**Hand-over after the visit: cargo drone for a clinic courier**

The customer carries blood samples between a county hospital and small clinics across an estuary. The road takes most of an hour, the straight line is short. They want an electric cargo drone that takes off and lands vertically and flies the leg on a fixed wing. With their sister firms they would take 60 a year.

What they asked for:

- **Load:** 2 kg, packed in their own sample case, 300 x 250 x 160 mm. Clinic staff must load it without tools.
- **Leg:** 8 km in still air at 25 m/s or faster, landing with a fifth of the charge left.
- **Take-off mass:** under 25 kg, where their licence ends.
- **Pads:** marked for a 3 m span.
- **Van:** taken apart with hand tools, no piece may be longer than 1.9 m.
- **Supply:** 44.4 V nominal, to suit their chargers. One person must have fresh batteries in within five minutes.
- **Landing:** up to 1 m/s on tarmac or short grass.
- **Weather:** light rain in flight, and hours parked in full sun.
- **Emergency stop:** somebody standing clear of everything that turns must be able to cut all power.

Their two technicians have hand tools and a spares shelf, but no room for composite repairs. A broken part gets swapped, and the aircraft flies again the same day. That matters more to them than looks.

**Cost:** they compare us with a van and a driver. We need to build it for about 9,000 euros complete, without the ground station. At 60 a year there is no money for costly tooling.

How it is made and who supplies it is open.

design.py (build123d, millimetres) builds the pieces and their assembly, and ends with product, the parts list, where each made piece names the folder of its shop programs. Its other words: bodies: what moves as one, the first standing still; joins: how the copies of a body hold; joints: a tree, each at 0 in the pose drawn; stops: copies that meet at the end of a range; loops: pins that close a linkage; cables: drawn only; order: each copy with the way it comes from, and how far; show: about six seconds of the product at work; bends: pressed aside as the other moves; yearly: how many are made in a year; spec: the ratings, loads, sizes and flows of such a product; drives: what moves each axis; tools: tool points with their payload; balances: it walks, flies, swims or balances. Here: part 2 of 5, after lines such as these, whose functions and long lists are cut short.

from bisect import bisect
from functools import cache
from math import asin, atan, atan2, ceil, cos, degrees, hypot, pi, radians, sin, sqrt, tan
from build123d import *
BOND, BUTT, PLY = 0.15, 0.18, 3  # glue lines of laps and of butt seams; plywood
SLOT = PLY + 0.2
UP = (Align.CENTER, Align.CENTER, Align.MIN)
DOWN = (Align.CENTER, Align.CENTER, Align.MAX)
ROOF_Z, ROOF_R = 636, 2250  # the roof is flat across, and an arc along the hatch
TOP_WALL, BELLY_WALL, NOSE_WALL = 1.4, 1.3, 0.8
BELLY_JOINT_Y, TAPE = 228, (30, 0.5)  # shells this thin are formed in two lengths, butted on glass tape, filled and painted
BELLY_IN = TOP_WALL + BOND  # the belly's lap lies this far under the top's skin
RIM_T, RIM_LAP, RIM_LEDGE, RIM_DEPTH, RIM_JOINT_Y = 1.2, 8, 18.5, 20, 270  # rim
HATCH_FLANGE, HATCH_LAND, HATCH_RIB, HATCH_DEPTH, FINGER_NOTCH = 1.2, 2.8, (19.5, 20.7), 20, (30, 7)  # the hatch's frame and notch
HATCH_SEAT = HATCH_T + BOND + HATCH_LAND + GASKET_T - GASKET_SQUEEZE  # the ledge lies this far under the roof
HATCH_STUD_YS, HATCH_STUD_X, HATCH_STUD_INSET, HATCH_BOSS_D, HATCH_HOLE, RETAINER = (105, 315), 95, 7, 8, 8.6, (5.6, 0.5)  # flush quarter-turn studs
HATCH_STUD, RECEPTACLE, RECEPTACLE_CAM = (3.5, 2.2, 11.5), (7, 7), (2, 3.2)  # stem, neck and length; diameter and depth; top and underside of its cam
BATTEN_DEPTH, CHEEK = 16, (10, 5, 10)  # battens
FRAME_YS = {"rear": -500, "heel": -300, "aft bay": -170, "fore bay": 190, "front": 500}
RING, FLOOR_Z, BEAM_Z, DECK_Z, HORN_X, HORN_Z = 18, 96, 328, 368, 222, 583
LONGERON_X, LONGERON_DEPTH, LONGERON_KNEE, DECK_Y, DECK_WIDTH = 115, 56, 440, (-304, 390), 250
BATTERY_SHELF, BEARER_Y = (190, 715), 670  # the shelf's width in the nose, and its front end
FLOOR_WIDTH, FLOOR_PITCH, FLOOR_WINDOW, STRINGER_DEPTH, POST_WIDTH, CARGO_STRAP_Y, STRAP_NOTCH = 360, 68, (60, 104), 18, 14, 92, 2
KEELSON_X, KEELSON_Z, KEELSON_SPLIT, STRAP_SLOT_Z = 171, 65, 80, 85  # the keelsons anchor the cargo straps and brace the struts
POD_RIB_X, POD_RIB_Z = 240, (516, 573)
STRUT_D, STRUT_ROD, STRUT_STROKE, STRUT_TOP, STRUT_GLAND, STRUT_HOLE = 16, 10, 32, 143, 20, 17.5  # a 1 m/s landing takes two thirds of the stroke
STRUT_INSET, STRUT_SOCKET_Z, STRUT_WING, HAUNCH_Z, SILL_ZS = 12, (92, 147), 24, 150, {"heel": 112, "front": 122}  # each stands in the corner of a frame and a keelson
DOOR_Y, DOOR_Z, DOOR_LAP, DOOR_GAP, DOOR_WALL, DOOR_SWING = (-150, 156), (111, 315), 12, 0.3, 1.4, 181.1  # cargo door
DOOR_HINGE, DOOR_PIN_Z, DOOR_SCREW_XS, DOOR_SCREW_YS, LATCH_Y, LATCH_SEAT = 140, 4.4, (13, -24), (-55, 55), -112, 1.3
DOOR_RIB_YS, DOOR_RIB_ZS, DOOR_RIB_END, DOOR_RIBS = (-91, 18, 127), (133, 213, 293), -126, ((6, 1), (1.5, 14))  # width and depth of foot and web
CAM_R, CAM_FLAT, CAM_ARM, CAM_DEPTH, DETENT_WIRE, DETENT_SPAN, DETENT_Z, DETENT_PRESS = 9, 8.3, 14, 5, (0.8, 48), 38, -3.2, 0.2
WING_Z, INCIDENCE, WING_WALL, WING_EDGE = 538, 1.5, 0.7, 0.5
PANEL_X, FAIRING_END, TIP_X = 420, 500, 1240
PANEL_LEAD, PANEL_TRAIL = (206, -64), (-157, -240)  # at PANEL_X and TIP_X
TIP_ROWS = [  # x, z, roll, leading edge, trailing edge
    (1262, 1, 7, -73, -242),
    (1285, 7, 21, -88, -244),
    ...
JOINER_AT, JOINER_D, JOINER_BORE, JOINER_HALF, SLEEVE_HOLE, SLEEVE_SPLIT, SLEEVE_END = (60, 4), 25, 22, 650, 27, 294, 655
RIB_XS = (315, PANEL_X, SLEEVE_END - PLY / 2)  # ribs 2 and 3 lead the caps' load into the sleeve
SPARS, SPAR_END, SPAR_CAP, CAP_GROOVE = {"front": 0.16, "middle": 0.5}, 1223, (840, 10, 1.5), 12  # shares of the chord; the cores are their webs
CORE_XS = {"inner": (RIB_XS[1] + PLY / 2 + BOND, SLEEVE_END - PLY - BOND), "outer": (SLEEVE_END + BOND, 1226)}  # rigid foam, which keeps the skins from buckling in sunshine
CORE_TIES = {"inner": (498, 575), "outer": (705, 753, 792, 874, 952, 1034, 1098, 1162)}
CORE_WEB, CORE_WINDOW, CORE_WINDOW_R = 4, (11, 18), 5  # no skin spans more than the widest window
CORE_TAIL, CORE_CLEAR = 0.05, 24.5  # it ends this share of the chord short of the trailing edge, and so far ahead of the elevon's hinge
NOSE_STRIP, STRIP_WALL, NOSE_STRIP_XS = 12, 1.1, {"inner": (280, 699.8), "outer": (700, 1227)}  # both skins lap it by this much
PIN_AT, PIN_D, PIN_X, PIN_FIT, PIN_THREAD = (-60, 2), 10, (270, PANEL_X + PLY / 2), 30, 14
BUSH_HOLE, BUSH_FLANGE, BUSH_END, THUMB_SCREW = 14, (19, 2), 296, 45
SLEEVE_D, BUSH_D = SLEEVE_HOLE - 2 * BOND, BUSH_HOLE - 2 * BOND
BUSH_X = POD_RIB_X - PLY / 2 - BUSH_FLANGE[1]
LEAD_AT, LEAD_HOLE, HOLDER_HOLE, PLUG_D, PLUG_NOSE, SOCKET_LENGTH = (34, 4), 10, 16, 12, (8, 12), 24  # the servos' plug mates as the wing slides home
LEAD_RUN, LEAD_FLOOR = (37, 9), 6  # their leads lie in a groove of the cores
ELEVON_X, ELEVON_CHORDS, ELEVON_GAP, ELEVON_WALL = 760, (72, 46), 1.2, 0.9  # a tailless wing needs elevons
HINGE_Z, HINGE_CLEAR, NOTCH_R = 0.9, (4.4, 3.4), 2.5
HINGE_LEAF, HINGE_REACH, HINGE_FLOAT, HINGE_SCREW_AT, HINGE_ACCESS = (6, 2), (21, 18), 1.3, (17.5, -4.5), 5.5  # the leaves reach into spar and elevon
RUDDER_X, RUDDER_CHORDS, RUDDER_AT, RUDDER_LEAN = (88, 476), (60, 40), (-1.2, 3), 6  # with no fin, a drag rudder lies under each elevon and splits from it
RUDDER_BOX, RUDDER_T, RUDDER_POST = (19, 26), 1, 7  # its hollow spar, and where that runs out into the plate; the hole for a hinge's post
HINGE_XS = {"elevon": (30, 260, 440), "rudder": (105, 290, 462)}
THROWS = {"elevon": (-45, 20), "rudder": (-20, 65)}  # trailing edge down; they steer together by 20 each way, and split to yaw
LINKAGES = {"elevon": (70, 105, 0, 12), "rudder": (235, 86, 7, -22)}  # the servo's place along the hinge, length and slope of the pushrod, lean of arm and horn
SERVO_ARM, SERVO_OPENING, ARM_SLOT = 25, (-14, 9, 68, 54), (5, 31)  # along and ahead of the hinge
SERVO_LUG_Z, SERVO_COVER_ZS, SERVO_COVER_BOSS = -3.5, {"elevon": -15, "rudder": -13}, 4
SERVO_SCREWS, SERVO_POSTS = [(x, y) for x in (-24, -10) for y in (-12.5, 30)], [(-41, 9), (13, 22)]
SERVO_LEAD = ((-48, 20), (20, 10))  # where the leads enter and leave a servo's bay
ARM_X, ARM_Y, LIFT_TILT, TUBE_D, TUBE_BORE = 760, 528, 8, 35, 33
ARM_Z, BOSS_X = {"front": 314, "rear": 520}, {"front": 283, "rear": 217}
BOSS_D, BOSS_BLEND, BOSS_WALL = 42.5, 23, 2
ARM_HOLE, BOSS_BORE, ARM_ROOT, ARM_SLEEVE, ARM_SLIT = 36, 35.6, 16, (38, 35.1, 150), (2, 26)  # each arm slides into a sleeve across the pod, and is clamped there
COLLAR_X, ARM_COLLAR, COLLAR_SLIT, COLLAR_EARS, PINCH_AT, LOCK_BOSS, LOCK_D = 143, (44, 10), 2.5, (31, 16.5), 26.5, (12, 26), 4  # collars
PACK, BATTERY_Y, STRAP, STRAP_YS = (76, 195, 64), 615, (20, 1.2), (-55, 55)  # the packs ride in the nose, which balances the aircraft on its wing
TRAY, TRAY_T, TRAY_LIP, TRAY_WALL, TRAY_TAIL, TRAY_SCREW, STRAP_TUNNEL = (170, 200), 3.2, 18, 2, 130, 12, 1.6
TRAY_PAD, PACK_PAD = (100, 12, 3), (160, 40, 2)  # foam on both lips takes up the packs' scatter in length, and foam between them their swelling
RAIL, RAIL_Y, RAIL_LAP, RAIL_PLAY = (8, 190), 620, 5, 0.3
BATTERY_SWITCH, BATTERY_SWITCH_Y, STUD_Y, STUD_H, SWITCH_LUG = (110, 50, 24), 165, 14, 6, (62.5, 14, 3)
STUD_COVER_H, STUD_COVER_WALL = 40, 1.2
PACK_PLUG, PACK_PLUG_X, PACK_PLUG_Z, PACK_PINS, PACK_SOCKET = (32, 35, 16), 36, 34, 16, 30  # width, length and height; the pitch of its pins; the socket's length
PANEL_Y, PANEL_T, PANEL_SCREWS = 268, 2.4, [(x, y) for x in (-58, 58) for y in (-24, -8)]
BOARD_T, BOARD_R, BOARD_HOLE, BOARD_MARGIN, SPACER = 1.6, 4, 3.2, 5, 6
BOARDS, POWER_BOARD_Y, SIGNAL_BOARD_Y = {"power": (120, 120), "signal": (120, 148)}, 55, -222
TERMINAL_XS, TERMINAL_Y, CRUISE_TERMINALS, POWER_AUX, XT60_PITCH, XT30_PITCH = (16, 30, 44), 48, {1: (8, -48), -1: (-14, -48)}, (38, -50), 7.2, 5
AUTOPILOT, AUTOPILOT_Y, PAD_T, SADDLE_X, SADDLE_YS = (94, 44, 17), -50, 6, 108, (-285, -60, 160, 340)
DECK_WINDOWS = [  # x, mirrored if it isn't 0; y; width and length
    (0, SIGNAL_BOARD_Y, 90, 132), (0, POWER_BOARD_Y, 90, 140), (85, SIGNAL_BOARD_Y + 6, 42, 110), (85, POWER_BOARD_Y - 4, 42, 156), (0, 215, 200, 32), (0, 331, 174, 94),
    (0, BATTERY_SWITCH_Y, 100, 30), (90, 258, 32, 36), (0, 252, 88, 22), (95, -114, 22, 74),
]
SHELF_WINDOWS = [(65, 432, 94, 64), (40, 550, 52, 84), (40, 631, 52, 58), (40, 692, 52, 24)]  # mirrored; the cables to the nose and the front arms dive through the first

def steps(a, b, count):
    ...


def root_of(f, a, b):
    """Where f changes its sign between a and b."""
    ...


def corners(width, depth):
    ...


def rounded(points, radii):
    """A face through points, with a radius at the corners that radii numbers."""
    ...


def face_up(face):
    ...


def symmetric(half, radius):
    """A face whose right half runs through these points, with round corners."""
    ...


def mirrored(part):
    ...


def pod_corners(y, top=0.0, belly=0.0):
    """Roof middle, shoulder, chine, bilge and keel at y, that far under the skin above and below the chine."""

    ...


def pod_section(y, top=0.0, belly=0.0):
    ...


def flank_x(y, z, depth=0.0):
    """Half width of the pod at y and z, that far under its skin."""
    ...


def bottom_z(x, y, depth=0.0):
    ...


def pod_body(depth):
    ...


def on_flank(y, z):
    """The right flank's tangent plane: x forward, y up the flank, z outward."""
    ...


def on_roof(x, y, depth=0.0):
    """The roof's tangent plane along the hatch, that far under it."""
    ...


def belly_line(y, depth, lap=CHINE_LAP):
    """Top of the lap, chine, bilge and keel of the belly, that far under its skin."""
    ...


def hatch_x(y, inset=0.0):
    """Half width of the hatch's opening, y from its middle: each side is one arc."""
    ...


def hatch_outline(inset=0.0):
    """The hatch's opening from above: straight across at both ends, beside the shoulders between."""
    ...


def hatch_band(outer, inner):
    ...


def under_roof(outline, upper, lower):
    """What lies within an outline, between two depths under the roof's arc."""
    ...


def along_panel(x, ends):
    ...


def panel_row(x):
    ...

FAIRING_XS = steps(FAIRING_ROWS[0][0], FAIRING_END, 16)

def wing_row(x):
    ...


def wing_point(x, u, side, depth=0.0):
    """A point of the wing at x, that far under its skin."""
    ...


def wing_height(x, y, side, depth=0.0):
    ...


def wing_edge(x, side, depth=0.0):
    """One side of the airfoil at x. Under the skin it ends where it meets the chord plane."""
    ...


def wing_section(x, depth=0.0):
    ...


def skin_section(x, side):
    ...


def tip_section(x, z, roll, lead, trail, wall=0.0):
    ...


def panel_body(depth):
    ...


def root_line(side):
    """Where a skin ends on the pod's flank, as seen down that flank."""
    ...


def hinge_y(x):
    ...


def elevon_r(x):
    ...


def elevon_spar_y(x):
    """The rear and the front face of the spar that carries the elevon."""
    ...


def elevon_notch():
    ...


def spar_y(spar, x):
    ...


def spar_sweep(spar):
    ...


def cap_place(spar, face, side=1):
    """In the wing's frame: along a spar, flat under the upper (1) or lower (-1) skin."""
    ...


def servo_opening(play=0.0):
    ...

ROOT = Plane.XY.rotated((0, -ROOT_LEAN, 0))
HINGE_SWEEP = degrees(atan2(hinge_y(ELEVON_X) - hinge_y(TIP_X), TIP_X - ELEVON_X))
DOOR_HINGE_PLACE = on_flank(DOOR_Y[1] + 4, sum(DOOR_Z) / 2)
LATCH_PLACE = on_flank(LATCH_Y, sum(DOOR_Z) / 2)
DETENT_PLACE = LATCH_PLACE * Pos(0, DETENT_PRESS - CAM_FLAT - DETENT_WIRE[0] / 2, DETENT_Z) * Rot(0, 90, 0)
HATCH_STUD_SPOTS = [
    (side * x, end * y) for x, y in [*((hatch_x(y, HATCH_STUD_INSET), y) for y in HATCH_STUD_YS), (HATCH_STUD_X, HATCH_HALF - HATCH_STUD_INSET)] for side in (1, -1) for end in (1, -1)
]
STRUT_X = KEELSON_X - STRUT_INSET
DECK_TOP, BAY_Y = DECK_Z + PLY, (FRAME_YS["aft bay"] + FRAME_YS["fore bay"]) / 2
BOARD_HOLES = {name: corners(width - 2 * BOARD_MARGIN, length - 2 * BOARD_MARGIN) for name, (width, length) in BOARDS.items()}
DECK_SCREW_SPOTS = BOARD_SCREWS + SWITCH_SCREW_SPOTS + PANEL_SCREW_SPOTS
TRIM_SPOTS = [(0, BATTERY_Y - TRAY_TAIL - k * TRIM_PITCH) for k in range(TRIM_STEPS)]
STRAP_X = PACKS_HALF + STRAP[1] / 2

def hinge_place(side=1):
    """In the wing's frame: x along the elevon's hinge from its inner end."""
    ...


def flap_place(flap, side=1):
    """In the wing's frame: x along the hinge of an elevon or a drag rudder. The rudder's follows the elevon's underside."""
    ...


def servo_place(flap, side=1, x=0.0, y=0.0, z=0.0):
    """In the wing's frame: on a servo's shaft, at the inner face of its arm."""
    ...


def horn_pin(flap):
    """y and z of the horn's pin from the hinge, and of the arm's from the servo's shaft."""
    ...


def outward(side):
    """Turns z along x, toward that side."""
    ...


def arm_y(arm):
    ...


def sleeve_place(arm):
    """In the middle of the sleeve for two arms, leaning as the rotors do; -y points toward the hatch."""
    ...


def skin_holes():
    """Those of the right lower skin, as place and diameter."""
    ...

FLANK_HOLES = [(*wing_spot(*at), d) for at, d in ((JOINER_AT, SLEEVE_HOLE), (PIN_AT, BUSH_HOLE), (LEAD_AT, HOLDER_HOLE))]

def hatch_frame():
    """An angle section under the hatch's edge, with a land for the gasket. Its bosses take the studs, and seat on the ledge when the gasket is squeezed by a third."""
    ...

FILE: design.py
@cache
def hatch_rim():
    """A lap under the roof, a sunk ledge for the gasket and a lip that stiffens it. The studs' receptacles sit in blind bosses."""
    with BuildPart(mode=Mode.PRIVATE) as rim:
        add(under_roof(hatch_band(-RIM_LAP, RIM_LEDGE), BELLY_IN, RIM_DEPTH))
        add(under_roof(hatch_outline(), 0, HATCH_SEAT), mode=Mode.SUBTRACT)
        for outer, inner, depth in ((-RIM_LAP - 1, -RIM_T, BELLY_IN), (-RIM_T - 1, RIM_LEDGE - RIM_T, HATCH_SEAT)):
            add(under_roof(hatch_band(outer, inner), depth + RIM_T, RIM_DEPTH + 1), mode=Mode.SUBTRACT)
        with Locations([on_roof(*spot, HATCH_SEAT + 0.5) for spot in HATCH_STUD_SPOTS]):
            Cylinder(RECEPTACLE[0] / 2 + 1.75, RECEPTACLE[1] + 1, align=DOWN)
            Cylinder(RECEPTACLE[0] / 2 + BOND, 2 * RECEPTACLE[1] - 1, mode=Mode.SUBTRACT)
    return rim.part


def quarter(whole, end):
    """The front end or the right side of a frame round the hatch. They meet where it is bent least."""
    with BuildPart() as piece:
        add(whole)
        with Locations((0, RIM_JOINT_Y + BOND if end else -RIM_JOINT_Y, ROOF_Z)):
            Box(500, 2 * RIM_JOINT_Y, 200, align=(Align.CENTER if end else Align.MIN, Align.MIN, Align.CENTER), mode=Mode.INTERSECT)
    return piece.part


def make_hatch_frame_side():
    return quarter(hatch_frame(), False)


def make_hatch_frame_end():
    return quarter(hatch_frame(), True)


def make_hatch_rim_side():
    return quarter(hatch_rim(), False)


def make_hatch_rim_end():
    return quarter(hatch_rim(), True)


def hatch_batten(y):
    """It ties the frame's sides from stud to stud."""
    half = hatch_x(y + PLY / 2, HATCH_RIB[1]) - BOND
    with BuildPart() as batten:
        with BuildSketch():
            add(symmetric([(half, 0), (half, -10), (half - 50, -BATTEN_DEPTH)], 1))
        extrude(amount=PLY)
    return batten.part


def make_hatch_batten():
    return hatch_batten(HATCH_STUD_YS[0])


def make_short_hatch_batten():
    return hatch_batten(HATCH_STUD_YS[1])


def frame_window(y, low, high, sill=None):
    """The opening of a frame between two heights, a ring's width from the flanks. Between two struts it dips to a sill."""
    chine = pod_corners(y, RING, RING)[2]
    heights = [low, chine.Z, high] if low + 15 < chine.Z < high - 15 else [low, high]
    haunch = [(STRUT_X - STRUT_WING - 45, sill), (STRUT_X - STRUT_WING - 6, low)] if sill else []
    return symmetric(haunch + [(flank_x(y, z, RING), z) for z in heights], 10)


def frame_blank(y):
    """The outline that fits inside the shells at both faces of a frame. It passes down between the belly's laps, and clears the keel's tape."""
    faces = (y - PLY / 2, y + PLY / 2)
    with BuildSketch(mode=Mode.PRIVATE) as blank:
        for face, mode in zip(faces, (Mode.ADD, Mode.INTERSECT)):
            add(face_up(Plane.XZ.offset(-face).to_local_coords(pod_section(face, BELLY_IN, BELLY_WALL + BOND))), mode=mode)
        Rectangle(2 * min(belly_line(face, BELLY_WALL)[0].X for face in faces) - 2, 2 * ROOF_Z + 20, mode=Mode.INTERSECT)
        with Locations((0, max(bottom_z(TAPE[0] / 2, face, BELLY_WALL + 2 * BOND + TAPE[1]) for face in faces))):
            Rectangle(200, 20, align=(Align.CENTER, Align.MAX), mode=Mode.SUBTRACT)
    return blank.sketch


def bay_frame(name):
    """Open at the top; the upper beam carries the longerons. Those round the bay carry the floor and the pod ribs, and their posts keep the cargo in."""
    y, heel = FRAME_YS[name], name == "heel"
    with BuildPart() as frame:
        with BuildSketch():
            add(frame_blank(y))
            add(frame_window(y, HAUNCH_Z, BEAM_Z, SILL_ZS[name]) if heel else frame_window(y, FLOOR_Z, BEAM_Z), mode=Mode.SUBTRACT)
            if not heel:
                with Locations((KEELSON_X, KEELSON_SPLIT), (-KEELSON_X, KEELSON_SPLIT)):
                    Rectangle(SLOT, 60, align=(Align.CENTER, Align.MAX), mode=Mode.SUBTRACT)
                with Locations((FLOOR_PITCH, FLOOR_Z), (-FLOOR_PITCH, FLOOR_Z)):
                    Rectangle(POST_WIDTH, BEAM_Z - FLOOR_Z, align=(Align.CENTER, Align.MIN))
                knee = POD_RIB_Z[0] - 50
                add(symmetric([(flank_x(y, DECK_Z, RING), DECK_Z), (flank_x(y, knee, RING) - 4, knee), (HORN_X, POD_RIB_Z[0]), (HORN_X, 700)], 10), mode=Mode.SUBTRACT)
            with Locations((0, DECK_Z if heel else HORN_Z)):
                Rectangle(700, 300, align=(Align.CENTER, Align.MIN), mode=Mode.SUBTRACT)
            for x, low in ((LONGERON_X, (BEAM_Z + DECK_Z) / 2), (POD_RIB_X, sum(POD_RIB_Z) / 2)):
                with Locations((x, low), (-x, low)):
                    Rectangle(SLOT, 60, align=(Align.CENTER, Align.MIN), mode=Mode.SUBTRACT)
            with Locations([(x, (BEAM_Z + DECK_Z) / 2) for x in (-190, -50, 50, 190)] + [(x, FLOOR_Z - 20) for x in (-80, 0, 80)]):
                SlotOverall(68, 16, mode=Mode.SUBTRACT)
        extrude(amount=PLY)
    return frame.part


def make_heel_frame():
    return bay_frame("heel")


def make_aft_bay_frame():
    return bay_frame("aft bay")


def make_fore_bay_frame():
    return bay_frame("fore bay")


def arm_frame(arm):
    """A closed ring, with a beam across it at the height of the arms. A key reaches each collar's screws through it. The front one carries the battery's shelf and two struts."""
    y, z, half, front = FRAME_YS[arm], ARM_Z[arm], LONGERON_DEPTH / 2, arm == "front"
    roof, *_, bilge, _ = pod_corners(y, RING, RING)
    with BuildPart() as frame:
        with BuildSketch():
            add(frame_blank(y))
            if front:
                add([frame_window(y, HAUNCH_Z, z - half - 12, SILL_ZS[arm]), frame_window(y, DECK_Z, roof.Z)], mode=Mode.SUBTRACT)
            else:
                add(frame_window(y, bilge.Z, z - half - 24), mode=Mode.SUBTRACT)
            with Locations((0, z - half + 2)):
                RectangleRounded(2 * LONGERON_X - 36, 2 * half - 4 + 12 * front, 10, align=(Align.CENTER, Align.MIN), mode=Mode.SUBTRACT)
            with Locations((LONGERON_X, z), (-LONGERON_X, z)):
                Rectangle(SLOT, LONGERON_DEPTH + 0.2, mode=Mode.SUBTRACT)
            with Locations([(side * COLLAR_X, (sleeve_place(arm) * Pos(0, abs(y) - ARM_Y, PINCH_AT / 2)).position.Z) for side in (1, -1)]):
                SlotOverall(PINCH_AT + 14, 13, rotation=90, mode=Mode.SUBTRACT)
        extrude(amount=PLY)
    return frame.part


def make_front_frame():
    return arm_frame("front")


def make_rear_frame():
    return arm_frame("rear")


def make_longeron():
    """It hangs the deck and three frames from the arms' sleeves; its nose carries the battery."""
    middle = DECK_Z - LONGERON_DEPTH / 2
    spine = [(-ARM_Y - 32, ARM_Z["rear"]), (-470, ARM_Z["rear"]), (FRAME_YS["heel"] - 30, middle), (LONGERON_KNEE, middle), (475, ARM_Z["front"]), (BEARER_Y + 22, ARM_Z["front"])]
    ways = [(Vector(b) - Vector(a)).normalized() for a, b in zip(spine, spine[1:])]
    mitres = [(a + b) / (1 + a.dot(b)) for a, b in zip([ways[0], *ways], [*ways, ways[-1]])]
    edges = [[Vector(p) + Vector(-m.Y, m.X) * side * LONGERON_DEPTH / 2 for p, m in zip(spine, mitres)] for side in (1, -1)]
    with BuildPart() as longeron:
        with BuildSketch():
            add(face_up(rounded(edges[0] + edges[1][::-1], dict.fromkeys(range(12), 14))))
            with Locations([(arm_y(arm), z) for arm, z in ARM_Z.items()]):
                Circle(ARM_SLEEVE[0] / 2 + BOND, mode=Mode.SUBTRACT)
            with Locations((BEARER_Y, BEAM_Z)):
                Rectangle(SLOT, 60, align=(Align.CENTER, Align.MIN), mode=Mode.SUBTRACT)
            with Locations([(FRAME_YS[frame], (BEAM_Z + DECK_Z) / 2) for frame in ("heel", "aft bay", "fore bay")]):
                Rectangle(SLOT, 60, align=(Align.CENTER, Align.MAX), mode=Mode.SUBTRACT)
            with Locations([(y, middle) for y in (-235, -100, 10, 120, 260, 370)] + [(608, ARM_Z["front"])]):
                SlotOverall(90, 28, mode=Mode.SUBTRACT)
            for share in (0.27, 0.73):
                with Locations(Pos(Vector(spine[1]) * share + Vector(spine[2]) * (1 - share)) * Rot(0, 0, degrees(atan2(ways[1].Y, ways[1].X)))):
                    SlotOverall(84, 26, mode=Mode.SUBTRACT)
        extrude(amount=PLY)
    return longeron.part


def make_pod_rib():
    """It takes the wing's sleeve and bush, and leads their loads into the bay frames."""
    ends = (FRAME_YS["aft bay"], FRAME_YS["fore bay"])
    with BuildPart() as rib:
        with BuildSketch():
            with Locations((sum(ends) / 2, sum(POD_RIB_Z) / 2)):
                RectangleRounded(ends[1] - ends[0] + 26, POD_RIB_Z[1] - POD_RIB_Z[0], 6)
            with Locations([(y, sum(POD_RIB_Z) / 2) for y in ends]):
                Rectangle(SLOT, 60, align=(Align.CENTER, Align.MAX), mode=Mode.SUBTRACT)
            for y, z, d in FLANK_HOLES:
                with Locations((y, z)):
                    Circle(d / 2, mode=Mode.SUBTRACT)
            with Locations([(y, sum(POD_RIB_Z) / 2) for y in (-118, 132)]):
                SlotOverall(64, 26, mode=Mode.SUBTRACT)
        extrude(amount=PLY)
    return rib.part


def make_deck():
    with BuildPart() as deck:
        with BuildSketch():
            with Locations((0, sum(DECK_Y) / 2)):
                RectangleRounded(DECK_WIDTH, DECK_Y[1] - DECK_Y[0], 4)
            with Locations(DECK_SCREW_SPOTS):
                Circle(1.7, mode=Mode.SUBTRACT)
            for x, y, width, length in DECK_WINDOWS:
                with Locations([(side * x, y) for side in ((1, -1) if x else (1,))]):
                    RectangleRounded(width, length, 10, mode=Mode.SUBTRACT)
        extrude(amount=PLY)
    return deck.part


def make_battery_shelf():
    """It carries the deck on through the front frame into the nose."""
    (width, end), start = BATTERY_SHELF, DECK_Y[1] + BUTT
    with BuildPart() as shelf:
        with BuildSketch():
            add(symmetric([(DECK_WIDTH / 2, start), (DECK_WIDTH / 2, FRAME_YS["front"] - 30), (width / 2, FRAME_YS["front"] + 15), (width / 2, end)], 4))
            with Locations(TRIM_SPOTS):
                Circle(2.25, mode=Mode.SUBTRACT)
            for x, y, across_it, length in SHELF_WINDOWS:
                with Locations((x, y), (-x, y)):
                    RectangleRounded(across_it, length, 10, mode=Mode.SUBTRACT)
        extrude(amount=PLY)
    return shelf.part


def make_shelf_bearer():
    """Across the longerons' noses, under the shelf."""
    low = ARM_Z["front"]
    with BuildPart() as bearer:
        with BuildSketch():
            add(symmetric([(LONGERON_X + 12, low), (LONGERON_X + 12, DECK_Z - 22), (BATTERY_SHELF[0] / 2 + 5, DECK_Z)], 4))
            with Locations((LONGERON_X, BEAM_Z), (-LONGERON_X, BEAM_Z)):
                Rectangle(SLOT, 60, align=(Align.CENTER, Align.MAX), mode=Mode.SUBTRACT)
            with Locations([(side * 52, (low + DECK_Z) / 2) for side in (1, -1)]):
                SlotOverall(88, 28, mode=Mode.SUBTRACT)
        extrude(amount=PLY)
    return bearer.part


def make_cargo_floor():
    """Its openings save weight; its outer rails lie on the keelsons, and are notched for the straps' eyes."""
    span = FRAME_YS["fore bay"] - FRAME_YS["aft bay"]
    with BuildPart() as floor:
        with BuildSketch():
            RectangleRounded(FLOOR_WIDTH, span + 16, 10)
            with GridLocations(FLOOR_PITCH, FLOOR_WINDOW[1] + 12, 5, 3):
                RectangleRounded(*FLOOR_WINDOW, 12, mode=Mode.SUBTRACT)
            with Locations(corners(2 * FLOOR_PITCH, span - SLOT + 20)):  # for the frames' posts
                Rectangle(POST_WIDTH + 0.4, 20, mode=Mode.SUBTRACT)
            with Locations(corners(FLOOR_WIDTH, 2 * CARGO_STRAP_Y)):
                Rectangle(2 * STRAP_NOTCH, STRAP[0] + 0.6, mode=Mode.SUBTRACT)
        extrude(amount=PLY)
    return floor.part


def make_floor_stringer():
    """On edge under the floor, from frame to frame."""
    half = (FRAME_YS["fore bay"] - FRAME_YS["aft bay"] - PLY) / 2 - BOND / 2
    with BuildPart() as stringer:
        with BuildSketch():
            add(symmetric([(half, 0), (half, -STRINGER_DEPTH)], 1))
        extrude(amount=PLY)
    return stringer.part


def make_keelson():
    """On edge under the floor's outer rail, from the heel frame to the front frame. It hooks under both bay frames, and rises beside the struts."""
    aft, fore = (FRAME_YS[frame] + way * (PLY + BOND) / 2 for frame, way in (("heel", 1), ("front", -1)))
    pad = STRUT_INSET + STRUT_WING + 2
    keel = [(aft, KEELSON_Z), (300, KEELSON_Z), (410, KEELSON_Z + 9), (fore, STRUT_SOCKET_Z[0])]
    top = [(fore, HAUNCH_Z), (fore - pad, HAUNCH_Z), (340, FLOOR_Z), (-200, FLOOR_Z), (aft + pad, HAUNCH_Z), (aft, HAUNCH_Z)]
    with BuildPart() as keelson:
        with BuildSketch():
            add(face_up(rounded(keel + top, dict.fromkeys((5, 6, 7, 8), 20))))
            with Locations([(FRAME_YS[frame], KEELSON_SPLIT) for frame in ("aft bay", "fore bay")]):
                Rectangle(SLOT, 60, align=(Align.CENTER, Align.MIN), mode=Mode.SUBTRACT)
            with Locations([(BAY_Y + s * CARGO_STRAP_Y, STRAP_SLOT_Z) for s in (1, -1)]):
                SlotOverall(STRAP[0] + 4, 3, align=(Align.CENTER, Align.MAX), mode=Mode.SUBTRACT)
            with Locations((aft + 58, FLOOR_Z), (fore - 68, FLOOR_Z + 11)):
                Circle(16, mode=Mode.SUBTRACT)
        extrude(amount=PLY)
    return keelson.part

def make_strut_socket():
    """It takes a strut from below. Its two wings are bonded to a frame and a keelson."""
    (low, high), r = STRUT_SOCKET_Z, STRUT_INSET - PLY / 2 - BOND
    with BuildPart() as socket:
        with BuildSketch(Plane.XY.offset(low)):
            Circle(r - 0.2)
            Polygon((r, r), (-STRUT_WING, r), (-STRUT_WING, r - 1.6), (-5, r - 3), (r - 3, -5), (r - 1.6, -STRUT_WING), (r, -STRUT_WING), align=None)
        extrude(amount=high - low)
        Cylinder(STRUT_D / 2 + 0.15, STRUT_TOP, align=UP, mode=Mode.SUBTRACT)
        chamfer(socket.faces().sort_by(Axis.Z)[0].inner_wires()[0].edges(), 0.6)
        Cylinder(2.25, high, align=UP, mode=Mode.SUBTRACT)
    return socket.part


def make_cargo_door():
    with BuildPart() as door:
        add(pod_body(-DOOR_GAP - DOOR_WALL))
        with Locations((200, DOOR_Y[0], DOOR_Z[0])):
            Box(150, DOOR_Y[1] - DOOR_Y[0], DOOR_Z[1] - DOOR_Z[0], align=Align.MIN, mode=Mode.INTERSECT)
        add(pod_body(-DOOR_GAP), mode=Mode.SUBTRACT)
        for place, d in door_holes():
            with Locations(place):
                Cylinder(d / 2, 12, mode=Mode.SUBTRACT)
    return door.part


def door_holes():
    return [(LATCH_PLACE, 8.3), *((DOOR_HINGE_PLACE * Pos(DOOR_SCREW_XS[1], y), 3.4) for y in DOOR_SCREW_YS)]


def door_slab(depth):
    """What lies between the door's inner face and that depth under the flank."""
    outline = [(BOND - DOOR_GAP, DOOR_Z[0]), (BOND - DOOR_GAP, DOOR_Z[1]), (depth, DOOR_Z[1]), (depth, DOOR_Z[0])]
    with BuildPart(mode=Mode.PRIVATE) as slab:
        loft([rounded([(flank_x(y, z, d), y, z) for d, z in outline], {}) for y in steps(*DOOR_Y, 8)])
    return slab.part


def make_door_frame():
    """Ribs inside the door. Round the latch it has a stop for shut, one for open, and two posts for the detent's wire."""
    low, middle, high = DOOR_RIB_ZS
    with BuildPart() as frame:
        for width, depth in DOOR_RIBS:
            with BuildPart():
                with BuildSketch(Plane.YZ):
                    for z, start in ((low, DOOR_RIB_END), (middle, DOOR_RIB_YS[0]), (high, DOOR_RIB_END)):
                        with Locations((start, z)):
                            Rectangle(DOOR_RIB_YS[-1] - start, width, align=(Align.MIN, Align.CENTER))
                    with Locations([(y, middle) for y in DOOR_RIB_YS]):
                        Rectangle(width, high - low + width)
                extrude(amount=320)
                add(door_slab(depth), mode=Mode.INTERSECT)
        with BuildPart():
            with BuildSketch(Plane(LATCH_PLACE)):
                stop, post, end = CAM_ARM / 2, DETENT_SPAN / 2, DETENT_WIRE[1] / 2
                Polygon((-end, -stop), (-end, -15), (end, -15), (end, 20), (stop, 20), (stop, 16), (post, 16), (post, -12), (-post, -12), (-post, -stop), align=None)
            extrude(amount=-CAM_DEPTH - 0.5)
        with Locations(DETENT_PLACE):
            Cylinder(DETENT_WIRE[0] / 2 + 0.1, DETENT_WIRE[1] + 2, mode=Mode.SUBTRACT)
    return frame.part


def make_latch_knob():
    with BuildPart() as knob:
        with Locations((0, 0, DOOR_GAP + DOOR_WALL)):
            Cylinder(14, 2.5, align=UP)
            with BuildSketch(Plane.XY.offset(DOOR_GAP + DOOR_WALL)):
                SlotOverall(28, 7)
            Cylinder(4, DOOR_GAP + DOOR_WALL + LATCH_SEAT, align=DOWN)
        extrude(amount=11)
        Box(5.5, 5.5, 3.4, align=DOWN)
        with Locations((0, 0, -3.4)):
            Cylinder(1.1, 11, align=UP, mode=Mode.SUBTRACT)
    return knob.part


def make_latch_cam():
    """Its arm falls behind the edge of the door's opening. The detent's wire lies on one flat when it is shut, on the other when it is open."""
    with BuildPart() as cam:
        with BuildSketch(Plane.XY.offset(-CAM_DEPTH)):
            SlotCenterPoint((-16, 0), (0, 0), CAM_ARM)
        extrude(amount=CAM_DEPTH - BELLY_WALL - 0.35)
        chamfer(cam.faces().sort_by(Axis.Z)[-1].edges(), 1.2)
        with BuildSketch(Plane.XY.offset(-CAM_DEPTH)):
            Circle(CAM_R)
            with Locations((CAM_FLAT, -CAM_FLAT)):
                Rectangle(20, 20, align=(Align.MAX, Align.MIN), mode=Mode.INTERSECT)
        extrude(amount=CAM_DEPTH - LATCH_SEAT)
        Box(5.8, 5.8, 3.6, align=DOWN, mode=Mode.SUBTRACT)
        Cylinder(1.6, 12, mode=Mode.SUBTRACT)
    return cam.part


def boss_blend(arm, depth):
    """The right boss, that far under its surface, on a block that lies in the flank."""
    with BuildPart(mode=Mode.PRIVATE) as blend:
        with Locations(Pos(BOSS_X[arm], arm_y(arm), ARM_Z[arm]).inverse() * on_flank(arm_y(arm), ARM_Z[arm]) * Pos(0, 0, -3 - depth)):
            Cylinder(70, 20, align=DOWN)
        with Locations(Pos(-depth, 0, 0) * outward(1) * Rot(0, 0, 180)):
            Cylinder(BOSS_D / 2 - depth, 75, align=DOWN)
        foot = [e for e in blend.edges().filter_by(GeomType.ELLIPSE) if e.length < 200]
        fillet(max(foot, key=lambda e: e.bounding_box().center().X), BOSS_BLEND + depth)
    return blend.part


def arm_boss(arm):
    """The right one: a hollow fairing round the arm, blended into the flank. The arm slides through it."""
    with BuildPart() as boss:
        add(boss_blend(arm, 0))
        add(boss_blend(arm, BOSS_WALL), mode=Mode.SUBTRACT)
        with Locations(outward(1)):
            Cylinder(BOSS_D / 2 - 1, 3, align=DOWN)
            Cylinder(BOSS_BORE / 2, 200, mode=Mode.SUBTRACT)
        add(Pos(BOSS_X[arm], arm_y(arm), ARM_Z[arm]).inverse() * pod_body(-BOND), mode=Mode.SUBTRACT)
    return min(boss.solids(), key=lambda s: s.center().length)


def make_front_boss_right():
    return arm_boss("front")


def make_front_boss_left():
    return mirrored(arm_boss("front"))


def make_rear_boss_right():
    return arm_boss("rear")


def make_rear_boss_left():
    return mirrored(arm_boss("rear"))


def make_battery_tray():
    """Both packs are strapped to it outside the aircraft. It slides into two rails, and a thumb screw locks its tail."""
    width, length = TRAY
    with BuildPart() as tray:
        with BuildSketch():
            RectangleRounded(width, length + 2 * TRAY_WALL, 5)
            SlotCenterPoint((0, -length / 2), (0, -TRAY_TAIL), 26)
            with Locations((0, -TRAY_TAIL)):
                Circle(2.25, mode=Mode.SUBTRACT)
            with Locations([(side * STRAP_X, y) for side in (1, -1) for y in STRAP_YS]):
                SlotOverall(STRAP[0] + 4, 4, rotation=90, mode=Mode.SUBTRACT)
            with GridLocations(74, 92, 2, 2):
                RectangleRounded(60, 80, 10, mode=Mode.SUBTRACT)
        extrude(amount=TRAY_T)
        with GridLocations(0, length + TRAY_WALL, 1, 2):
            Box(2 * PACK[0] - 12, TRAY_WALL, TRAY_LIP, align=UP)
        with Locations([(0, y) for y in STRAP_YS]):
            Box(2 * STRAP_X, STRAP[0] + 1, STRAP_TUNNEL, align=UP, mode=Mode.SUBTRACT)
    return tray.part


def make_tray_rail():
    """x outward from the tray's edge. Its lip has a lead-in at both ends."""
    (width, length), under = RAIL, TRAY_T + RAIL_PLAY
    with BuildPart() as rail:
        with BuildSketch(Plane.XZ):
            Polygon((RAIL_PLAY, 0), (width, 0), (width, 1.5), (4, under + TRAY_WALL), (-RAIL_LAP, under + TRAY_WALL), (-RAIL_LAP, under), (RAIL_PLAY, under), align=None)
        extrude(amount=length / 2, both=True)
        with BuildSketch(Plane.YZ.offset(RAIL_PLAY)):
            for end in (length / 2, -length / 2):
                add(face_up(rounded([(end, under), (end, under + 1), (0.94 * end, under)], {})))
        extrude(amount=-RAIL_LAP - 1, mode=Mode.SUBTRACT)
    return rail.part


def make_socket_panel():
    """It holds both packs' sockets, mouth forward. y from its face."""
    (width, _, height), half = PACK_PLUG, PANEL_SCREWS[-1][0] + 6
    foot, top = PANEL_SCREWS[0][1] - 6, PACK_PLUG_Z + height / 2 + 5
    with BuildPart() as panel:
        with BuildSketch(Plane.XZ):
            add(symmetric([(half, 0), (half, top)], 1))
            with GridLocations(2 * PACK_PLUG_X, 0, 2, 1), Locations((0, PACK_PLUG_Z)):
                Rectangle(width + 2 * BOND, height + 2 * BOND, mode=Mode.SUBTRACT)
        extrude(amount=PANEL_T)
        Box(2 * half - 2, -foot, PANEL_T, align=(Align.CENTER, Align.MAX, Align.MIN))
        for x in (-PACK_PLUG_X, 0, PACK_PLUG_X):  # gussets; the outer ones also bear the sockets
            with BuildSketch(Plane.YZ.offset(x)):
                reach = PACK_PLUG_Z - height / 2 - BOND if x else top - 2
                Polygon((foot, 0), (0, 0), (0, reach), (-12 if x else -PANEL_T, reach), (foot, PANEL_T), align=None)
            extrude(amount=1, both=True)
        with Locations(PANEL_SCREWS):
            Cylinder(1.7, PANEL_T, align=UP, mode=Mode.SUBTRACT)
    return panel.part


def make_stud_cover():
    """It shuts the battery switch's studs away, and shares its two screws. The leads leave through slots too narrow for a finger."""
    (width, length, height), (screw_x, lug, seat), wall = BATTERY_SWITCH, SWITCH_LUG, STUD_COVER_WALL
    with BuildPart() as cover:
        with Locations((0, 0, seat)):
            Box(width + 0.6 + 2 * wall, length + 0.6 + 2 * wall, STUD_COVER_H - seat, align=UP)
            Box(2 * screw_x + lug - 1, lug, 2, align=UP)
        Box(width + 0.6, length + 0.6, STUD_COVER_H - wall, align=UP, mode=Mode.SUBTRACT)
        Box(width - 10, 2 * length, height - 3, align=UP, mode=Mode.SUBTRACT)
        with Locations([(side * x, 4 - STUD_Y, height + STUD_H) for x in TERMINAL_XS for side in (1, -1)]):
            Box(6.5, length, 20, align=(Align.CENTER, Align.MAX, Align.MIN), mode=Mode.SUBTRACT)
        with Locations([(side * TERMINAL_XS[-1], STUD_Y, 0) for side in (1, -1)]):
            Box(9, length, STUD_COVER_H - wall, align=(Align.CENTER, Align.MIN, Align.MIN), mode=Mode.SUBTRACT)
        Box(20, 8, STUD_COVER_H, align=UP, mode=Mode.SUBTRACT)
        with GridLocations(2 * screw_x, 0, 2, 1):
            Cylinder(1.7, 20, mode=Mode.SUBTRACT)
    return cover.part


def make_tray_pad():
    with BuildPart() as pad:
        Box(*TRAY_PAD, align=UP)
    return pad.part


def make_pack_pad():
    with BuildPart() as pad:
        Box(*PACK_PAD, align=UP)
    return pad.part


def make_cable_saddle():
    with BuildPart() as saddle:
        with BuildSketch(Plane.XZ):
            with Locations((0, 6)):
                RectangleRounded(30, 25, 8)
            with Locations((0, 0)):
                Rectangle(34, 5)
            with Locations((0, 4)):
                RectangleRounded(22, 21, 4.5, mode=Mode.SUBTRACT)
        extrude(amount=7.5, both=True)
        split(bisect_by=Plane.XY)
    return saddle.part


def make_damping_pad():
    with BuildPart() as pad:
        with BuildSketch():
            RectangleRounded(90, 42, 4)
        extrude(amount=PAD_T)
    return pad.part


def circuit_board(name):
    with BuildPart() as board:
        with BuildSketch():
            RectangleRounded(*BOARDS[name], BOARD_R)
            with Locations(BOARD_HOLES[name]):
                Circle(BOARD_HOLE / 2, mode=Mode.SUBTRACT)
        extrude(amount=BOARD_T)
    return board.part


def make_power_board():
    return circuit_board("power")


def make_signal_board():
    return circuit_board("signal")


# ---- Wings
@cache
def wing_skin(side):
    line = root_line(side)
    inboard = [line @ 1, Vector(100, (line @ 1).Y), Vector(100, (line @ 0).Y), line @ 0]
    with BuildPart() as skin:
        loft([skin_section(x, side) for x in FAIRING_XS])
        loft([skin_section(x, side) for x in (FAIRING_END, TIP_X - BOND)], ruled=True)
        split(bisect_by=Plane((0, 0, side * BUTT / 2), z_dir=(0, 0, side)))
        extrude(ROOT * Face(Wire([line, *(Edge.make_line(a, b) for a, b in zip(inboard, inboard[1:]))])), 300, both=True, mode=Mode.SUBTRACT)
        extrude(elevon_notch(), 50, both=True, mode=Mode.SUBTRACT)
        if side < 0:
            for flap in LINKAGES:
                extrude(servo_place(flap) * servo_opening(), 50, both=True, mode=Mode.SUBTRACT)
            for place, d in skin_holes():
                with Locations(place):
                    Cylinder(d / 2, 20, mode=Mode.SUBTRACT)
    return skin.part


def make_upper_skin_right():
    return wing_skin(1)


def make_upper_skin_left():
    return mirrored(wing_skin(1))


def make_lower_skin_right():
    return wing_skin(-1)


def make_lower_skin_left():
    return mirrored(wing_skin(-1))


def nose_strip_section(x):
    lead, trail, *_ = wing_row(x)
    u, depth = sqrt(NOSE_STRIP / (lead - trail)), WING_WALL + BOND + 0.1 * (x < PANEL_X)
    upper, lower = (wing_edge(x, side, depth) for side in (1, -1))
    upper, lower = (edge.trim(0, root_of(lambda t: (edge @ t).Y - lead + NOSE_STRIP, 0, 0.5)) for edge in (upper, lower))
    ends = [upper @ 1 - (0, 0, 1.5 * STRIP_WALL), lower @ 1 + (0, 0, 1.2 * STRIP_WALL)]
    above, below = (wing_point(x, 0.7 * u, side, depth + STRIP_WALL) for side in (1, -1))
    hollow = Edge.make_spline([ends[0], above, Vector(x, lead - 3.5, 0.3), below, ends[1]], parameters=[0, 0.3, 1, 1.7, 2])
    return Face(Wire([upper, Edge.make_line(upper @ 1, ends[0]), hollow, Edge.make_line(ends[1], lower @ 1), lower]))


@cache
def nose_strip(which):
    """The right one: it backs the seam of the leading edge."""
    start, end = NOSE_STRIP_XS[which]
    with BuildPart() as strip:
        loft([nose_strip_section(x) for x in steps(start, end, 24 if start < FAIRING_END else 3)])
    return strip.part


def make_inner_nose_strip_right():
    return nose_strip("inner")


def make_inner_nose_strip_left():
    return mirrored(nose_strip("inner"))


def make_outer_nose_strip_right():
    return nose_strip("outer")


def make_outer_nose_strip_left():
    return mirrored(nose_strip("outer"))


def core_edges(x, notched):
    """Its rear and its front edge: it ends at the nose strip, and keeps clear of the elevon's spar."""
    lead, trail, *_ = panel_row(x)
    return hinge_y(x) + CORE_CLEAR if notched else trail + CORE_TAIL * (lead - trail), lead - NOSE_STRIP - 0.5


def core_plan(which):
    (start, end), step = CORE_XS[which], ELEVON_X - 5
    tail = [(end, True), (step, True), (step, False)] if end > step else [(end, False)]
    points = [(x, core_edges(x, False)[1]) for x in (start, end)] + [(x, core_edges(x, notched)[0]) for x, notched in [*tail, (start, False)]]
    return face_up(rounded(points, {3: 8} if end > step else {}))


def cap_groove(spar, face):
    """The middle of the floor of the groove in which a cap is bedded, at both its ends."""
    length, width, thickness = SPAR_CAP
    ends = [[(cap_place(spar, face) * Pos(s, t * width / 2, -thickness)).position for t in (1, -1)] for s in (-20, length + 20)]
    return [Vector((a.X + b.X) / 2, (a.Y + b.Y) / 2, min(a.Z, b.Z, key=abs) - 0.05 * face) for a, b in ends]


def servo_spot(flap, x=0.0, y=0.0):
    """A spot of the right wing's servo bay, in the wing's plan."""
    return Vector(*tuple(servo_place(flap, 1, x, y).position)[:2])


def core_pockets():
    return [Pos(servo_spot(flap)) * Rot(0, 0, -HINGE_SWEEP) * servo_opening(-1) for flap in LINKAGES]


def lead_grooves(which):
    """The centre lines of the grooves for the servos' leads."""
    (start, end), (entry, exit) = CORE_XS[which], SERVO_LEAD
    if which == "inner":
        return [(Vector(start - 10, LEAD_RUN[0]), Vector(end + 10, LEAD_RUN[0]))]
    return [(Vector(start - 4, LEAD_RUN[0]), servo_spot("elevon", entry[0] + 4, entry[1])), (servo_spot("elevon", exit[0] - 4, exit[1]), servo_spot("rudder", entry[0] + 4, entry[1]))]


def core_lands(which, x, row):
    """What stays whole at x, in a row of windows, as ranges of y: both edges, the caps' webs, and the walls round sleeve, leads and servos."""

    def in_row(a, b):
        return min(a, b) < row[1] and max(a, b) > row[0]

    rear, front = core_edges(x, row[1] > ELEVON_X)
    lands = [(-TIP_X, rear + CORE_WEB), (front - CORE_WEB, TIP_X)]
    lands += [(spar_y(spar, x) - SPAR_CAP[1] / 2, spar_y(spar, x) + SPAR_CAP[1] / 2) for spar in SPARS]
    bores = [(a.Y + (b.Y - a.Y) * (x - a.X) / (b.X - a.X), LEAD_HOLE) for a, b in lead_grooves(which) if in_row(a.X + 10, b.X - 10)] + [(JOINER_AT[0], SLEEVE_HOLE)] * (which == "inner")
    lands += [(y - d / 2 - CORE_WEB, y + d / 2 + CORE_WEB) for y, d in bores]
    boxes = [pocket.bounding_box() for pocket in core_pockets()]
    return lands + [(box.min.Y - CORE_WEB, box.max.Y + CORE_WEB) for box in boxes if in_row(box.min.X - 1, box.max.X + 1)]


@cache
def core_windows(which):
    """They run spanwise, in rows between ties, and share out the room between the lands."""
    start, end = CORE_XS[which]
    ties, windows = [start + CORE_WEB / 2, *CORE_TIES[which], end - CORE_WEB / 2], []
    for a, b in zip(ties, ties[1:]):
        row = (a + CORE_WEB / 2, b - CORE_WEB / 2)
        lands = sorted(zip(*(core_lands(which, x, row) for x in row)), key=lambda land: sum(land[0]) + sum(land[1]))
        for k in range(1, len(lands)):
            gaps = [(max(land[e][1] for land in lands[:k]), min(land[e][0] for land in lands[k:])) for e in (0, 1)]
            narrow, wide = sorted(high - low + CORE_WEB for low, high in gaps)
            count = min(ceil(wide / (CORE_WINDOW[1] + CORE_WEB)), int(narrow / (CORE_WINDOW[0] + CORE_WEB)))
            for n in range(count):
                sides = []
                for x, (low, high) in zip(row, gaps):
                    pitch = (high - low + CORE_WEB) / count
                    middle, half = low + (n + 0.5) * pitch - CORE_WEB / 2, min(pitch - CORE_WEB, CORE_WINDOW[1]) / 2
                    sides.append([(x, middle - half), (x, middle + half)])
                windows.append(rounded(sides[0][::-1] + sides[1], dict.fromkeys(range(4), CORE_WINDOW_R)))
    return windows


@cache
def wing_core(which):
    """The right one. Both skins and the caps are bonded to its lands and webs."""
    with BuildPart() as core:
        loft([wing_section(x, WING_WALL + BOND) for x in CORE_XS[which]], ruled=True)
        extrude(core_plan(which), 50, both=True, mode=Mode.INTERSECT)
        for spar in SPARS:
            for face in (1, -1):
                a, b = cap_groove(spar, face)
                with Locations(Plane(a, x_dir=b - a, z_dir=(b - a).cross(Vector(0, 0, face).cross(b - a)))):
                    Box((b - a).length, CAP_GROOVE, 10, align=(Align.MIN, Align.CENTER, Align.MIN), mode=Mode.SUBTRACT)
        extrude(slots(lead_grooves(which), LEAD_HOLE, LEAD_FLOOR), 30, mode=Mode.SUBTRACT)
        extrude(core_windows(which), 50, both=True, mode=Mode.SUBTRACT)
        if which == "inner":
            with Locations(Pos(0, *JOINER_AT) * outward(1)):
                Cylinder(SLEEVE_HOLE / 2, TIP_X, align=UP, mode=Mode.SUBTRACT)
        else:
            for pocket in core_pockets():
                extrude(pocket, 50, both=True, mode=Mode.SUBTRACT)
    return core.part


def make_inner_core_right():
    return wing_core("inner")


def make_inner_core_left():
    return mirrored(wing_core("inner"))


def make_outer_core_right():
    return wing_core("outer")


def make_outer_core_left():
    return mirrored(wing_core("outer"))


def make_wing_rib(number):
    """Ribs are numbered from the root. They end at the nose strip."""
    x, root = RIB_XS[number - 1], number == 1
    lead, trail, *_ = wing_row(x + PLY / 2)
    end, spars = trail + 0.09 * (lead - trail), [] if root else list(SPARS)
    holes = [(*JOINER_AT, SLEEVE_HOLE), (*LEAD_AT, PLUG_D + BOND) if root else (*LEAD_RUN, LEAD_HOLE)] + [(*PIN_AT, PIN_D + BOND)] * (x < PIN_X[1])
    taken = [(y, d) for y, _, d in holes] + [(spar_y(spar, x), SPAR_CAP[1]) for spar in spars]
    for y in steps(lead - 32, end + 22, round((lead - end - 54) / 30)):  # lightening holes
        top, bottom = (wing_height(x, y, side, WING_WALL) for side in (1, -1))
        d = min(int(top - bottom - 10), 24)
        if d >= 8 and all(abs(y - other) > (d + size) / 2 + 6 for other, size in taken):
            holes.append((round(y), round((top + bottom) / 2), d))
    with BuildPart() as rib:
        with BuildSketch():
            add(face_up(Plane.YZ.offset(x + PLY / 2).to_local_coords(wing_section(x + PLY / 2, WING_WALL + BOND))))
            with Locations((end, 0)):
                Rectangle(lead - NOSE_STRIP - 0.5 - end, 100, align=(Align.MIN, Align.CENTER), mode=Mode.INTERSECT)
            for y, z, d in holes:
                with Locations((y, z)):
                    Circle(d / 2, mode=Mode.SUBTRACT)
            for spar in spars:
                y, sweep = spar_y(spar, x), spar_sweep(spar)
                for side in (1, -1):
                    behind, ahead = (wing_height(x, y + s, side, WING_WALL + SPAR_CAP[2] + 2 * BOND) for s in (-1, 1))
                    with Locations(Pos(y, (behind + ahead) / 2) * Rot(0, 0, degrees(atan2(ahead - behind, 2))) * Pos(0, side * 5)):
                        Rectangle(SPAR_CAP[1] / cos(sweep) + PLY * tan(sweep) + 1, 10, mode=Mode.SUBTRACT)
        extrude(amount=PLY)
    return rib.part


@cache
def make_wing_tip_right():
    root = (TIP_X, 0, 0, *panel_row(TIP_X)[:2])
    with BuildPart() as tip:
        loft([tip_section(*row) for row in (root, *TIP_ROWS)])
        extrude(wing_section(TIP_X, WING_WALL + BOND), 12, dir=(-1, 0, 0))
        with Locations((TIP_X, elevon_spar_y(TIP_X - 12)[1] + 1, 0)):
            Box(20, 100, 50, align=(Align.MAX, Align.MAX, Align.CENTER), mode=Mode.SUBTRACT)
        loft([tip_section(*row, 1) for row in (root, *TIP_ROWS[:5])], mode=Mode.SUBTRACT)
        extrude(Pos(2, 0, 0) * tip_section(*root, 2.6), 16, dir=(-1, 0, 0), mode=Mode.SUBTRACT)
    return tip.part


def make_wing_tip_left():
    return mirrored(make_wing_tip_right())


def elevon_section(x, wall=0.0):
    """In the hinge's frame: a round nose about the hinge, and two flats to the trailing edge."""
    y, r = hinge_y(x), elevon_r(x)
    trail = along_panel(x, PANEL_TRAIL)
    edge = (trail, 0, WING_EDGE) if not wall else (trail + (y - trail) * (wall + 0.4 - WING_EDGE) / (r - WING_EDGE), 0.15, 0.35)
    with BuildSketch(mode=Mode.PRIVATE) as section:
        with BuildLine():
            nose = ThreePointArc((y, HINGE_Z + r - wall), (y + r - wall, HINGE_Z), (y, HINGE_Z - r + wall))
            Polyline(nose @ 1, (edge[0], edge[1] - edge[2]), (edge[0], edge[1] + edge[2]), nose @ 0)
        make_face()
    return hinge_place().inverse() * (Plane.YZ.offset(x) * section.face())


def horn(flap, *root):
    """From these points in its flap down to the eye for the ball link."""
    y, z = horn_pin(flap)
    with BuildSketch(Plane.YZ.offset(LINKAGES[flap][0]), mode=Mode.PRIVATE) as side:
        Polygon(*root, (y - 2.6, z - 1.6), (y + 3, z - 0.5), align=None)
        with Locations((y, z)):
            Circle(3.3)
            Circle(1.1, mode=Mode.SUBTRACT)
    return side.sketch


@cache
def make_elevon_right():
    """Its hinges are bonded into wide pockets while they sit in the spar, so that they take the spar's pitch."""
    ends, pocket, hinges = (ELEVON_X + ELEVON_GAP, TIP_X - ELEVON_GAP), HINGE_LEAF[0] + 2 * HINGE_FLOAT, [(x, 0, 0) for x in HINGE_XS["elevon"]]
    with BuildPart(mode=Mode.PRIVATE) as room:
        loft([elevon_section(x, ELEVON_WALL) for x in (ends[0] - 1, ends[1] + 1)], ruled=True)
        with Locations(hinges):  # a block for each hinge
            Box(pocket + 5, HINGE_REACH[1] + 2.5, 40, align=(Align.CENTER, Align.MAX, Align.CENTER), mode=Mode.SUBTRACT)
        Box(1000, ELEVON_WALL, 40, mode=Mode.SUBTRACT)
        with Locations((LINKAGES["elevon"][0], 0, 0)):  # a rib over the horn
            Box(3, 200, 40, align=(Align.MIN, Align.CENTER, Align.CENTER), mode=Mode.SUBTRACT)
    with BuildPart() as elevon:
        loft([elevon_section(x) for x in ends], ruled=True)
        extrude(horn("elevon", (-2.5, -5), (-30, -3)), 3, dir=(1, 0, 0))
        add(room.part, mode=Mode.SUBTRACT)
        with Locations(hinges):
            with Locations((0, -3, 0)):
                Box(pocket, 20, 9, align=(Align.CENTER, Align.MIN, Align.CENTER), mode=Mode.SUBTRACT)
                Box(pocket, HINGE_REACH[1] - 2, HINGE_LEAF[1] + 2 * BOND, align=(Align.CENTER, Align.MAX, Align.CENTER), mode=Mode.SUBTRACT)
            with Locations(Rot(-THROWS["elevon"][0], 0, 0) * Pos(0, 0, 1.5)):  # room for the fixed leaf at full throw
                Box(pocket, 20, 6, align=(Align.CENTER, Align.MIN, Align.MAX), mode=Mode.SUBTRACT)
    return elevon.part


def make_elevon_left():
    return mirrored(make_elevon_right())


def rudder_section(x, chord):
    """A round-nosed spar about the hinge, and a plate that lies along the elevon's underside."""
    r, (box, run_out) = HINGE_LEAF[1] / 2 + BOND + ELEVON_WALL, RUDDER_BOX
    with BuildSketch(mode=Mode.PRIVATE) as section:
        with BuildLine():
            nose = ThreePointArc((0, r), (r, 0), (0, -r))
            Polyline(nose @ 1, (-box, -r), (-run_out, r - RUDDER_T), (-chord, r - RUDDER_T), (-chord, r), nose @ 0)
        make_face()
    return Rot(-RUDDER_LEAN, 0, 0) * (Plane.YZ.offset(x) * section.face())


@cache
def make_drag_rudder_right():
    """Its hinges are bonded into its hollow spar. Opened against the raised elevon, it brakes that wing and so yaws the aircraft."""
    lean, (start, end) = Rot(-RUDDER_LEAN, 0, 0), RUDDER_X
    with BuildPart() as rudder:
        loft([rudder_section(x, chord) for x, chord in zip(RUDDER_X, RUDDER_CHORDS)], ruled=True)
        extrude(horn("rudder", (-1, -1), (-RUDDER_BOX[0], 1)), 3, dir=(1, 0, 0))
        with Locations(lean * Pos((start + end) / 2, 0, 0)):
            Box(end - start, RUDDER_BOX[0], HINGE_LEAF[1] + 2 * BOND, align=(Align.CENTER, Align.MAX, Align.CENTER), mode=Mode.SUBTRACT)
        with Locations([lean * Pos(x, -3, 0) for x in HINGE_XS["rudder"]]):
            Box(HINGE_LEAF[0] + 2 * HINGE_FLOAT, 10, 10, align=(Align.CENTER, Align.MIN, Align.CENTER), mode=Mode.SUBTRACT)
    return rudder.part


def make_drag_rudder_left():
    return mirrored(make_drag_rudder_right())


@cache
def make_elevon_spar_right():
    """It closes the wing ahead of the elevon, and holds each hinge by a screw from below, in a slot so wide that the elevon draws out straight aft. Three posts reach through the lower skin to the rudder's hinges."""
    sections = []
    for x in (ELEVON_X - 3, TIP_X - BOND):
        rear, front = elevon_spar_y(x)
        outline = [(x, y, wing_height(x, y, side, WING_WALL + BOND)) for y, side in ((rear, 1), (front, 1), (front, -1), (rear, -1))]
        sections.append(hinge_place().inverse() * rounded(outline, {}))
    with BuildPart() as spar:
        loft(sections, ruled=True)
        (screw_y, seat), (width, thickness) = HINGE_SCREW_AT, HINGE_LEAF
        for x in HINGE_XS["elevon"]:
            rear = elevon_r(ELEVON_X + x) + 2
            with Locations((x, rear, seat)):
                Box(width + 9, HINGE_REACH[0] + 1 - rear, 9.5, align=(Align.CENTER, Align.MIN, Align.MIN))
            with Locations((x, 0, 0)):
                Box(width + 5, 60, thickness + 0.2, mode=Mode.SUBTRACT)
            with Locations((x, screw_y, 0)):
                Cylinder(0.85, 6, align=UP, mode=Mode.SUBTRACT)
                Cylinder(1.2, 6, align=DOWN, mode=Mode.SUBTRACT)
        for x in HINGE_XS["rudder"]:
            r = elevon_r(ELEVON_X + x)
            with Locations((x, r + 2, 0)):
                Box(4, screw_y + RUDDER_AT[0] - r - 2, 8, align=(Align.CENTER, Align.MIN, Align.CENTER))
            with Locations(hinge_place().inverse() * flap_place("rudder") * Pos(x, screw_y, thickness / 2)):
                Cylinder(RUDDER_POST / 2 - 0.3, r + 6.5, align=UP)
                Cylinder(0.85, 9, align=UP, mode=Mode.SUBTRACT)
    return spar.part


def make_elevon_spar_left():
    return mirrored(make_elevon_spar_right())


@cache
def servo_tray(flap):
    """The right one, bonded under the upper skin, with two bars for the servo and two posts for the cover."""
    room, posts = servo_place(flap).inverse() * panel_body(WING_WALL + BOND), [(*post, SERVO_COVER_ZS[flap] + SERVO_COVER_BOSS) for post in SERVO_POSTS]
    with BuildPart() as tray:
        extrude(servo_opening(2), 30)
        add(Pos(0, 0, -1.2) * room, mode=Mode.SUBTRACT)
        with Locations([(-17, y, SERVO_LUG_Z) for y in {y for _, y in SERVO_SCREWS}]):
            Box(22, 6, 30, align=UP)
        with Locations(posts):
            Cylinder(3.2, 40, align=UP)
        add(room, mode=Mode.INTERSECT)
        with Locations([(*spot, SERVO_LUG_Z) for spot in SERVO_SCREWS] + posts):
            Cylinder(0.85, 8, align=UP, mode=Mode.SUBTRACT)
    return tray.part


def make_servo_tray_right():
    return servo_tray("elevon")


def make_servo_tray_left():
    return mirrored(servo_tray("elevon"))


def make_rudder_tray_right():
    return servo_tray("rudder")


def make_rudder_tray_left():
    return mirrored(servo_tray("rudder"))


@cache
def servo_cover(flap):
    """The right one, flush with the lower skin."""
    wing = servo_place(flap).inverse() * panel_body(0)
    with BuildPart() as cover:
        extrude(servo_opening(0.4), -30)
        add(wing, mode=Mode.INTERSECT)
        add(Pos(0, 0, 1.2) * wing, mode=Mode.SUBTRACT)
        with Locations([(*post, SERVO_COVER_ZS[flap]) for post in SERVO_POSTS]):
            Cylinder(3.5, SERVO_COVER_BOSS, align=UP)
            Cylinder(1.25, 20, mode=Mode.SUBTRACT)
        with Locations((1.5, 0, -12)):
            Box(*ARM_SLOT, 10, mode=Mode.SUBTRACT)
    return cover.part


def make_servo_cover_right():
    return servo_cover("elevon")


def make_servo_cover_left():
    return mirrored(servo_cover("elevon"))


def make_rudder_cover_right():
    return servo_cover("rudder")


def make_rudder_cover_left():
    return mirrored(servo_cover("rudder"))

def make_incidence_pin():
    """z outward from the end that enters the pod; tapped M6 for the thumb screw."""
    with BuildPart() as pin:
        Cylinder(PIN_D / 2 - 0.03, PIN_FIT, align=UP)
        with Locations((0, 0, PIN_FIT)):
            Cylinder(PIN_D / 2, PIN_X[1] - PIN_X[0] - PIN_FIT, align=UP)
        chamfer(pin.faces().sort_by(Axis.Z)[0].edges() + pin.faces().sort_by(Axis.Z)[-1].edges(), 0.8)
        Cylinder(3, PIN_THREAD, align=UP, mode=Mode.SUBTRACT)
        Cylinder(2.5, PIN_THREAD + 4, align=UP, mode=Mode.SUBTRACT)
    return pin.part


def make_pin_bush():
    """z outward from its flange; the thumb screw draws the pin onto the floor of its bore."""
    with BuildPart() as bush:
        Cylinder(BUSH_FLANGE[0] / 2, BUSH_FLANGE[1], align=UP)
        Cylinder(BUSH_D / 2, BUSH_END - BUSH_X, align=UP)
        with Locations((0, 0, PIN_X[0] - BUSH_X)):
            Cylinder(PIN_D / 2, 50, align=UP, mode=Mode.SUBTRACT)
        chamfer(bush.faces().sort_by(Axis.Z)[-1].edges(), 0.8)
        Cylinder(3.3, 200, mode=Mode.SUBTRACT)
    return bush.part


def make_socket_holder():
    """z outward from its flange; it holds the servos' socket out through the flank, in line with the wing's plug."""
    length = BUSH_END - BUSH_X
    with BuildPart() as holder:
        Cylinder(HOLDER_HOLE / 2 + 2.5, BUSH_FLANGE[1], align=UP)
        Cylinder(HOLDER_HOLE / 2 - BOND, length, align=UP)
        with Locations((0, 0, length)):
            Cylinder(PLUG_D / 2 + BOND, SOCKET_LENGTH, align=DOWN, mode=Mode.SUBTRACT)
        chamfer(holder.faces().sort_by(Axis.Z)[-1].edges(), 0.4)
        Cylinder(LEAD_HOLE / 2, 200, mode=Mode.SUBTRACT)
    return holder.part


# ---- Arms and lift units
def collar_outline():
    """Its ears lie toward +x, the lock screw's boss toward -y."""
    with BuildSketch(mode=Mode.PRIVATE) as outline:
        Circle(ARM_COLLAR[0] / 2)
        Rectangle(*COLLAR_EARS, align=(Align.MIN, Align.CENTER))
        Rectangle(*LOCK_BOSS, align=(Align.CENTER, Align.MAX))
        fillet([v for v in outline.vertices() if v.Y and hypot(v.X, v.Y) < ARM_COLLAR[0] / 2 + 0.1 and abs(v.Y) > 1], 3.2)
        fillet([v for v in outline.vertices() if v.X > COLLAR_EARS[0] - 0.1], 0.8)
    return outline.sketch


def make_arm_collar():
    """z along the arm. Its pinch screw squeezes the sleeve's slit end onto the arm; the lock screw's point passes through both, and sets the rotor's lean."""
    width = ARM_COLLAR[1]
    with BuildPart() as collar:
        extrude(collar_outline(), width)
        Cylinder(ARM_SLEEVE[0] / 2, width, align=UP, mode=Mode.SUBTRACT)
        Box(2 * COLLAR_EARS[0], COLLAR_SLIT, width, align=(Align.MIN, Align.CENTER, Align.MIN), mode=Mode.SUBTRACT)
        with Locations(Pos(PINCH_AT, 0, width / 2) * Rot(90, 0, 0)):
            Cylinder(2.25, COLLAR_EARS[1], align=UP, mode=Mode.SUBTRACT)
            Cylinder(2, COLLAR_EARS[1], align=DOWN, mode=Mode.SUBTRACT)  # M4
        with Locations(Pos(0, 0, width / 2) * Rot(90, 0, 0)):
            Cylinder(2.5, LOCK_BOSS[1], align=UP, mode=Mode.SUBTRACT)  # M5
    return collar.part
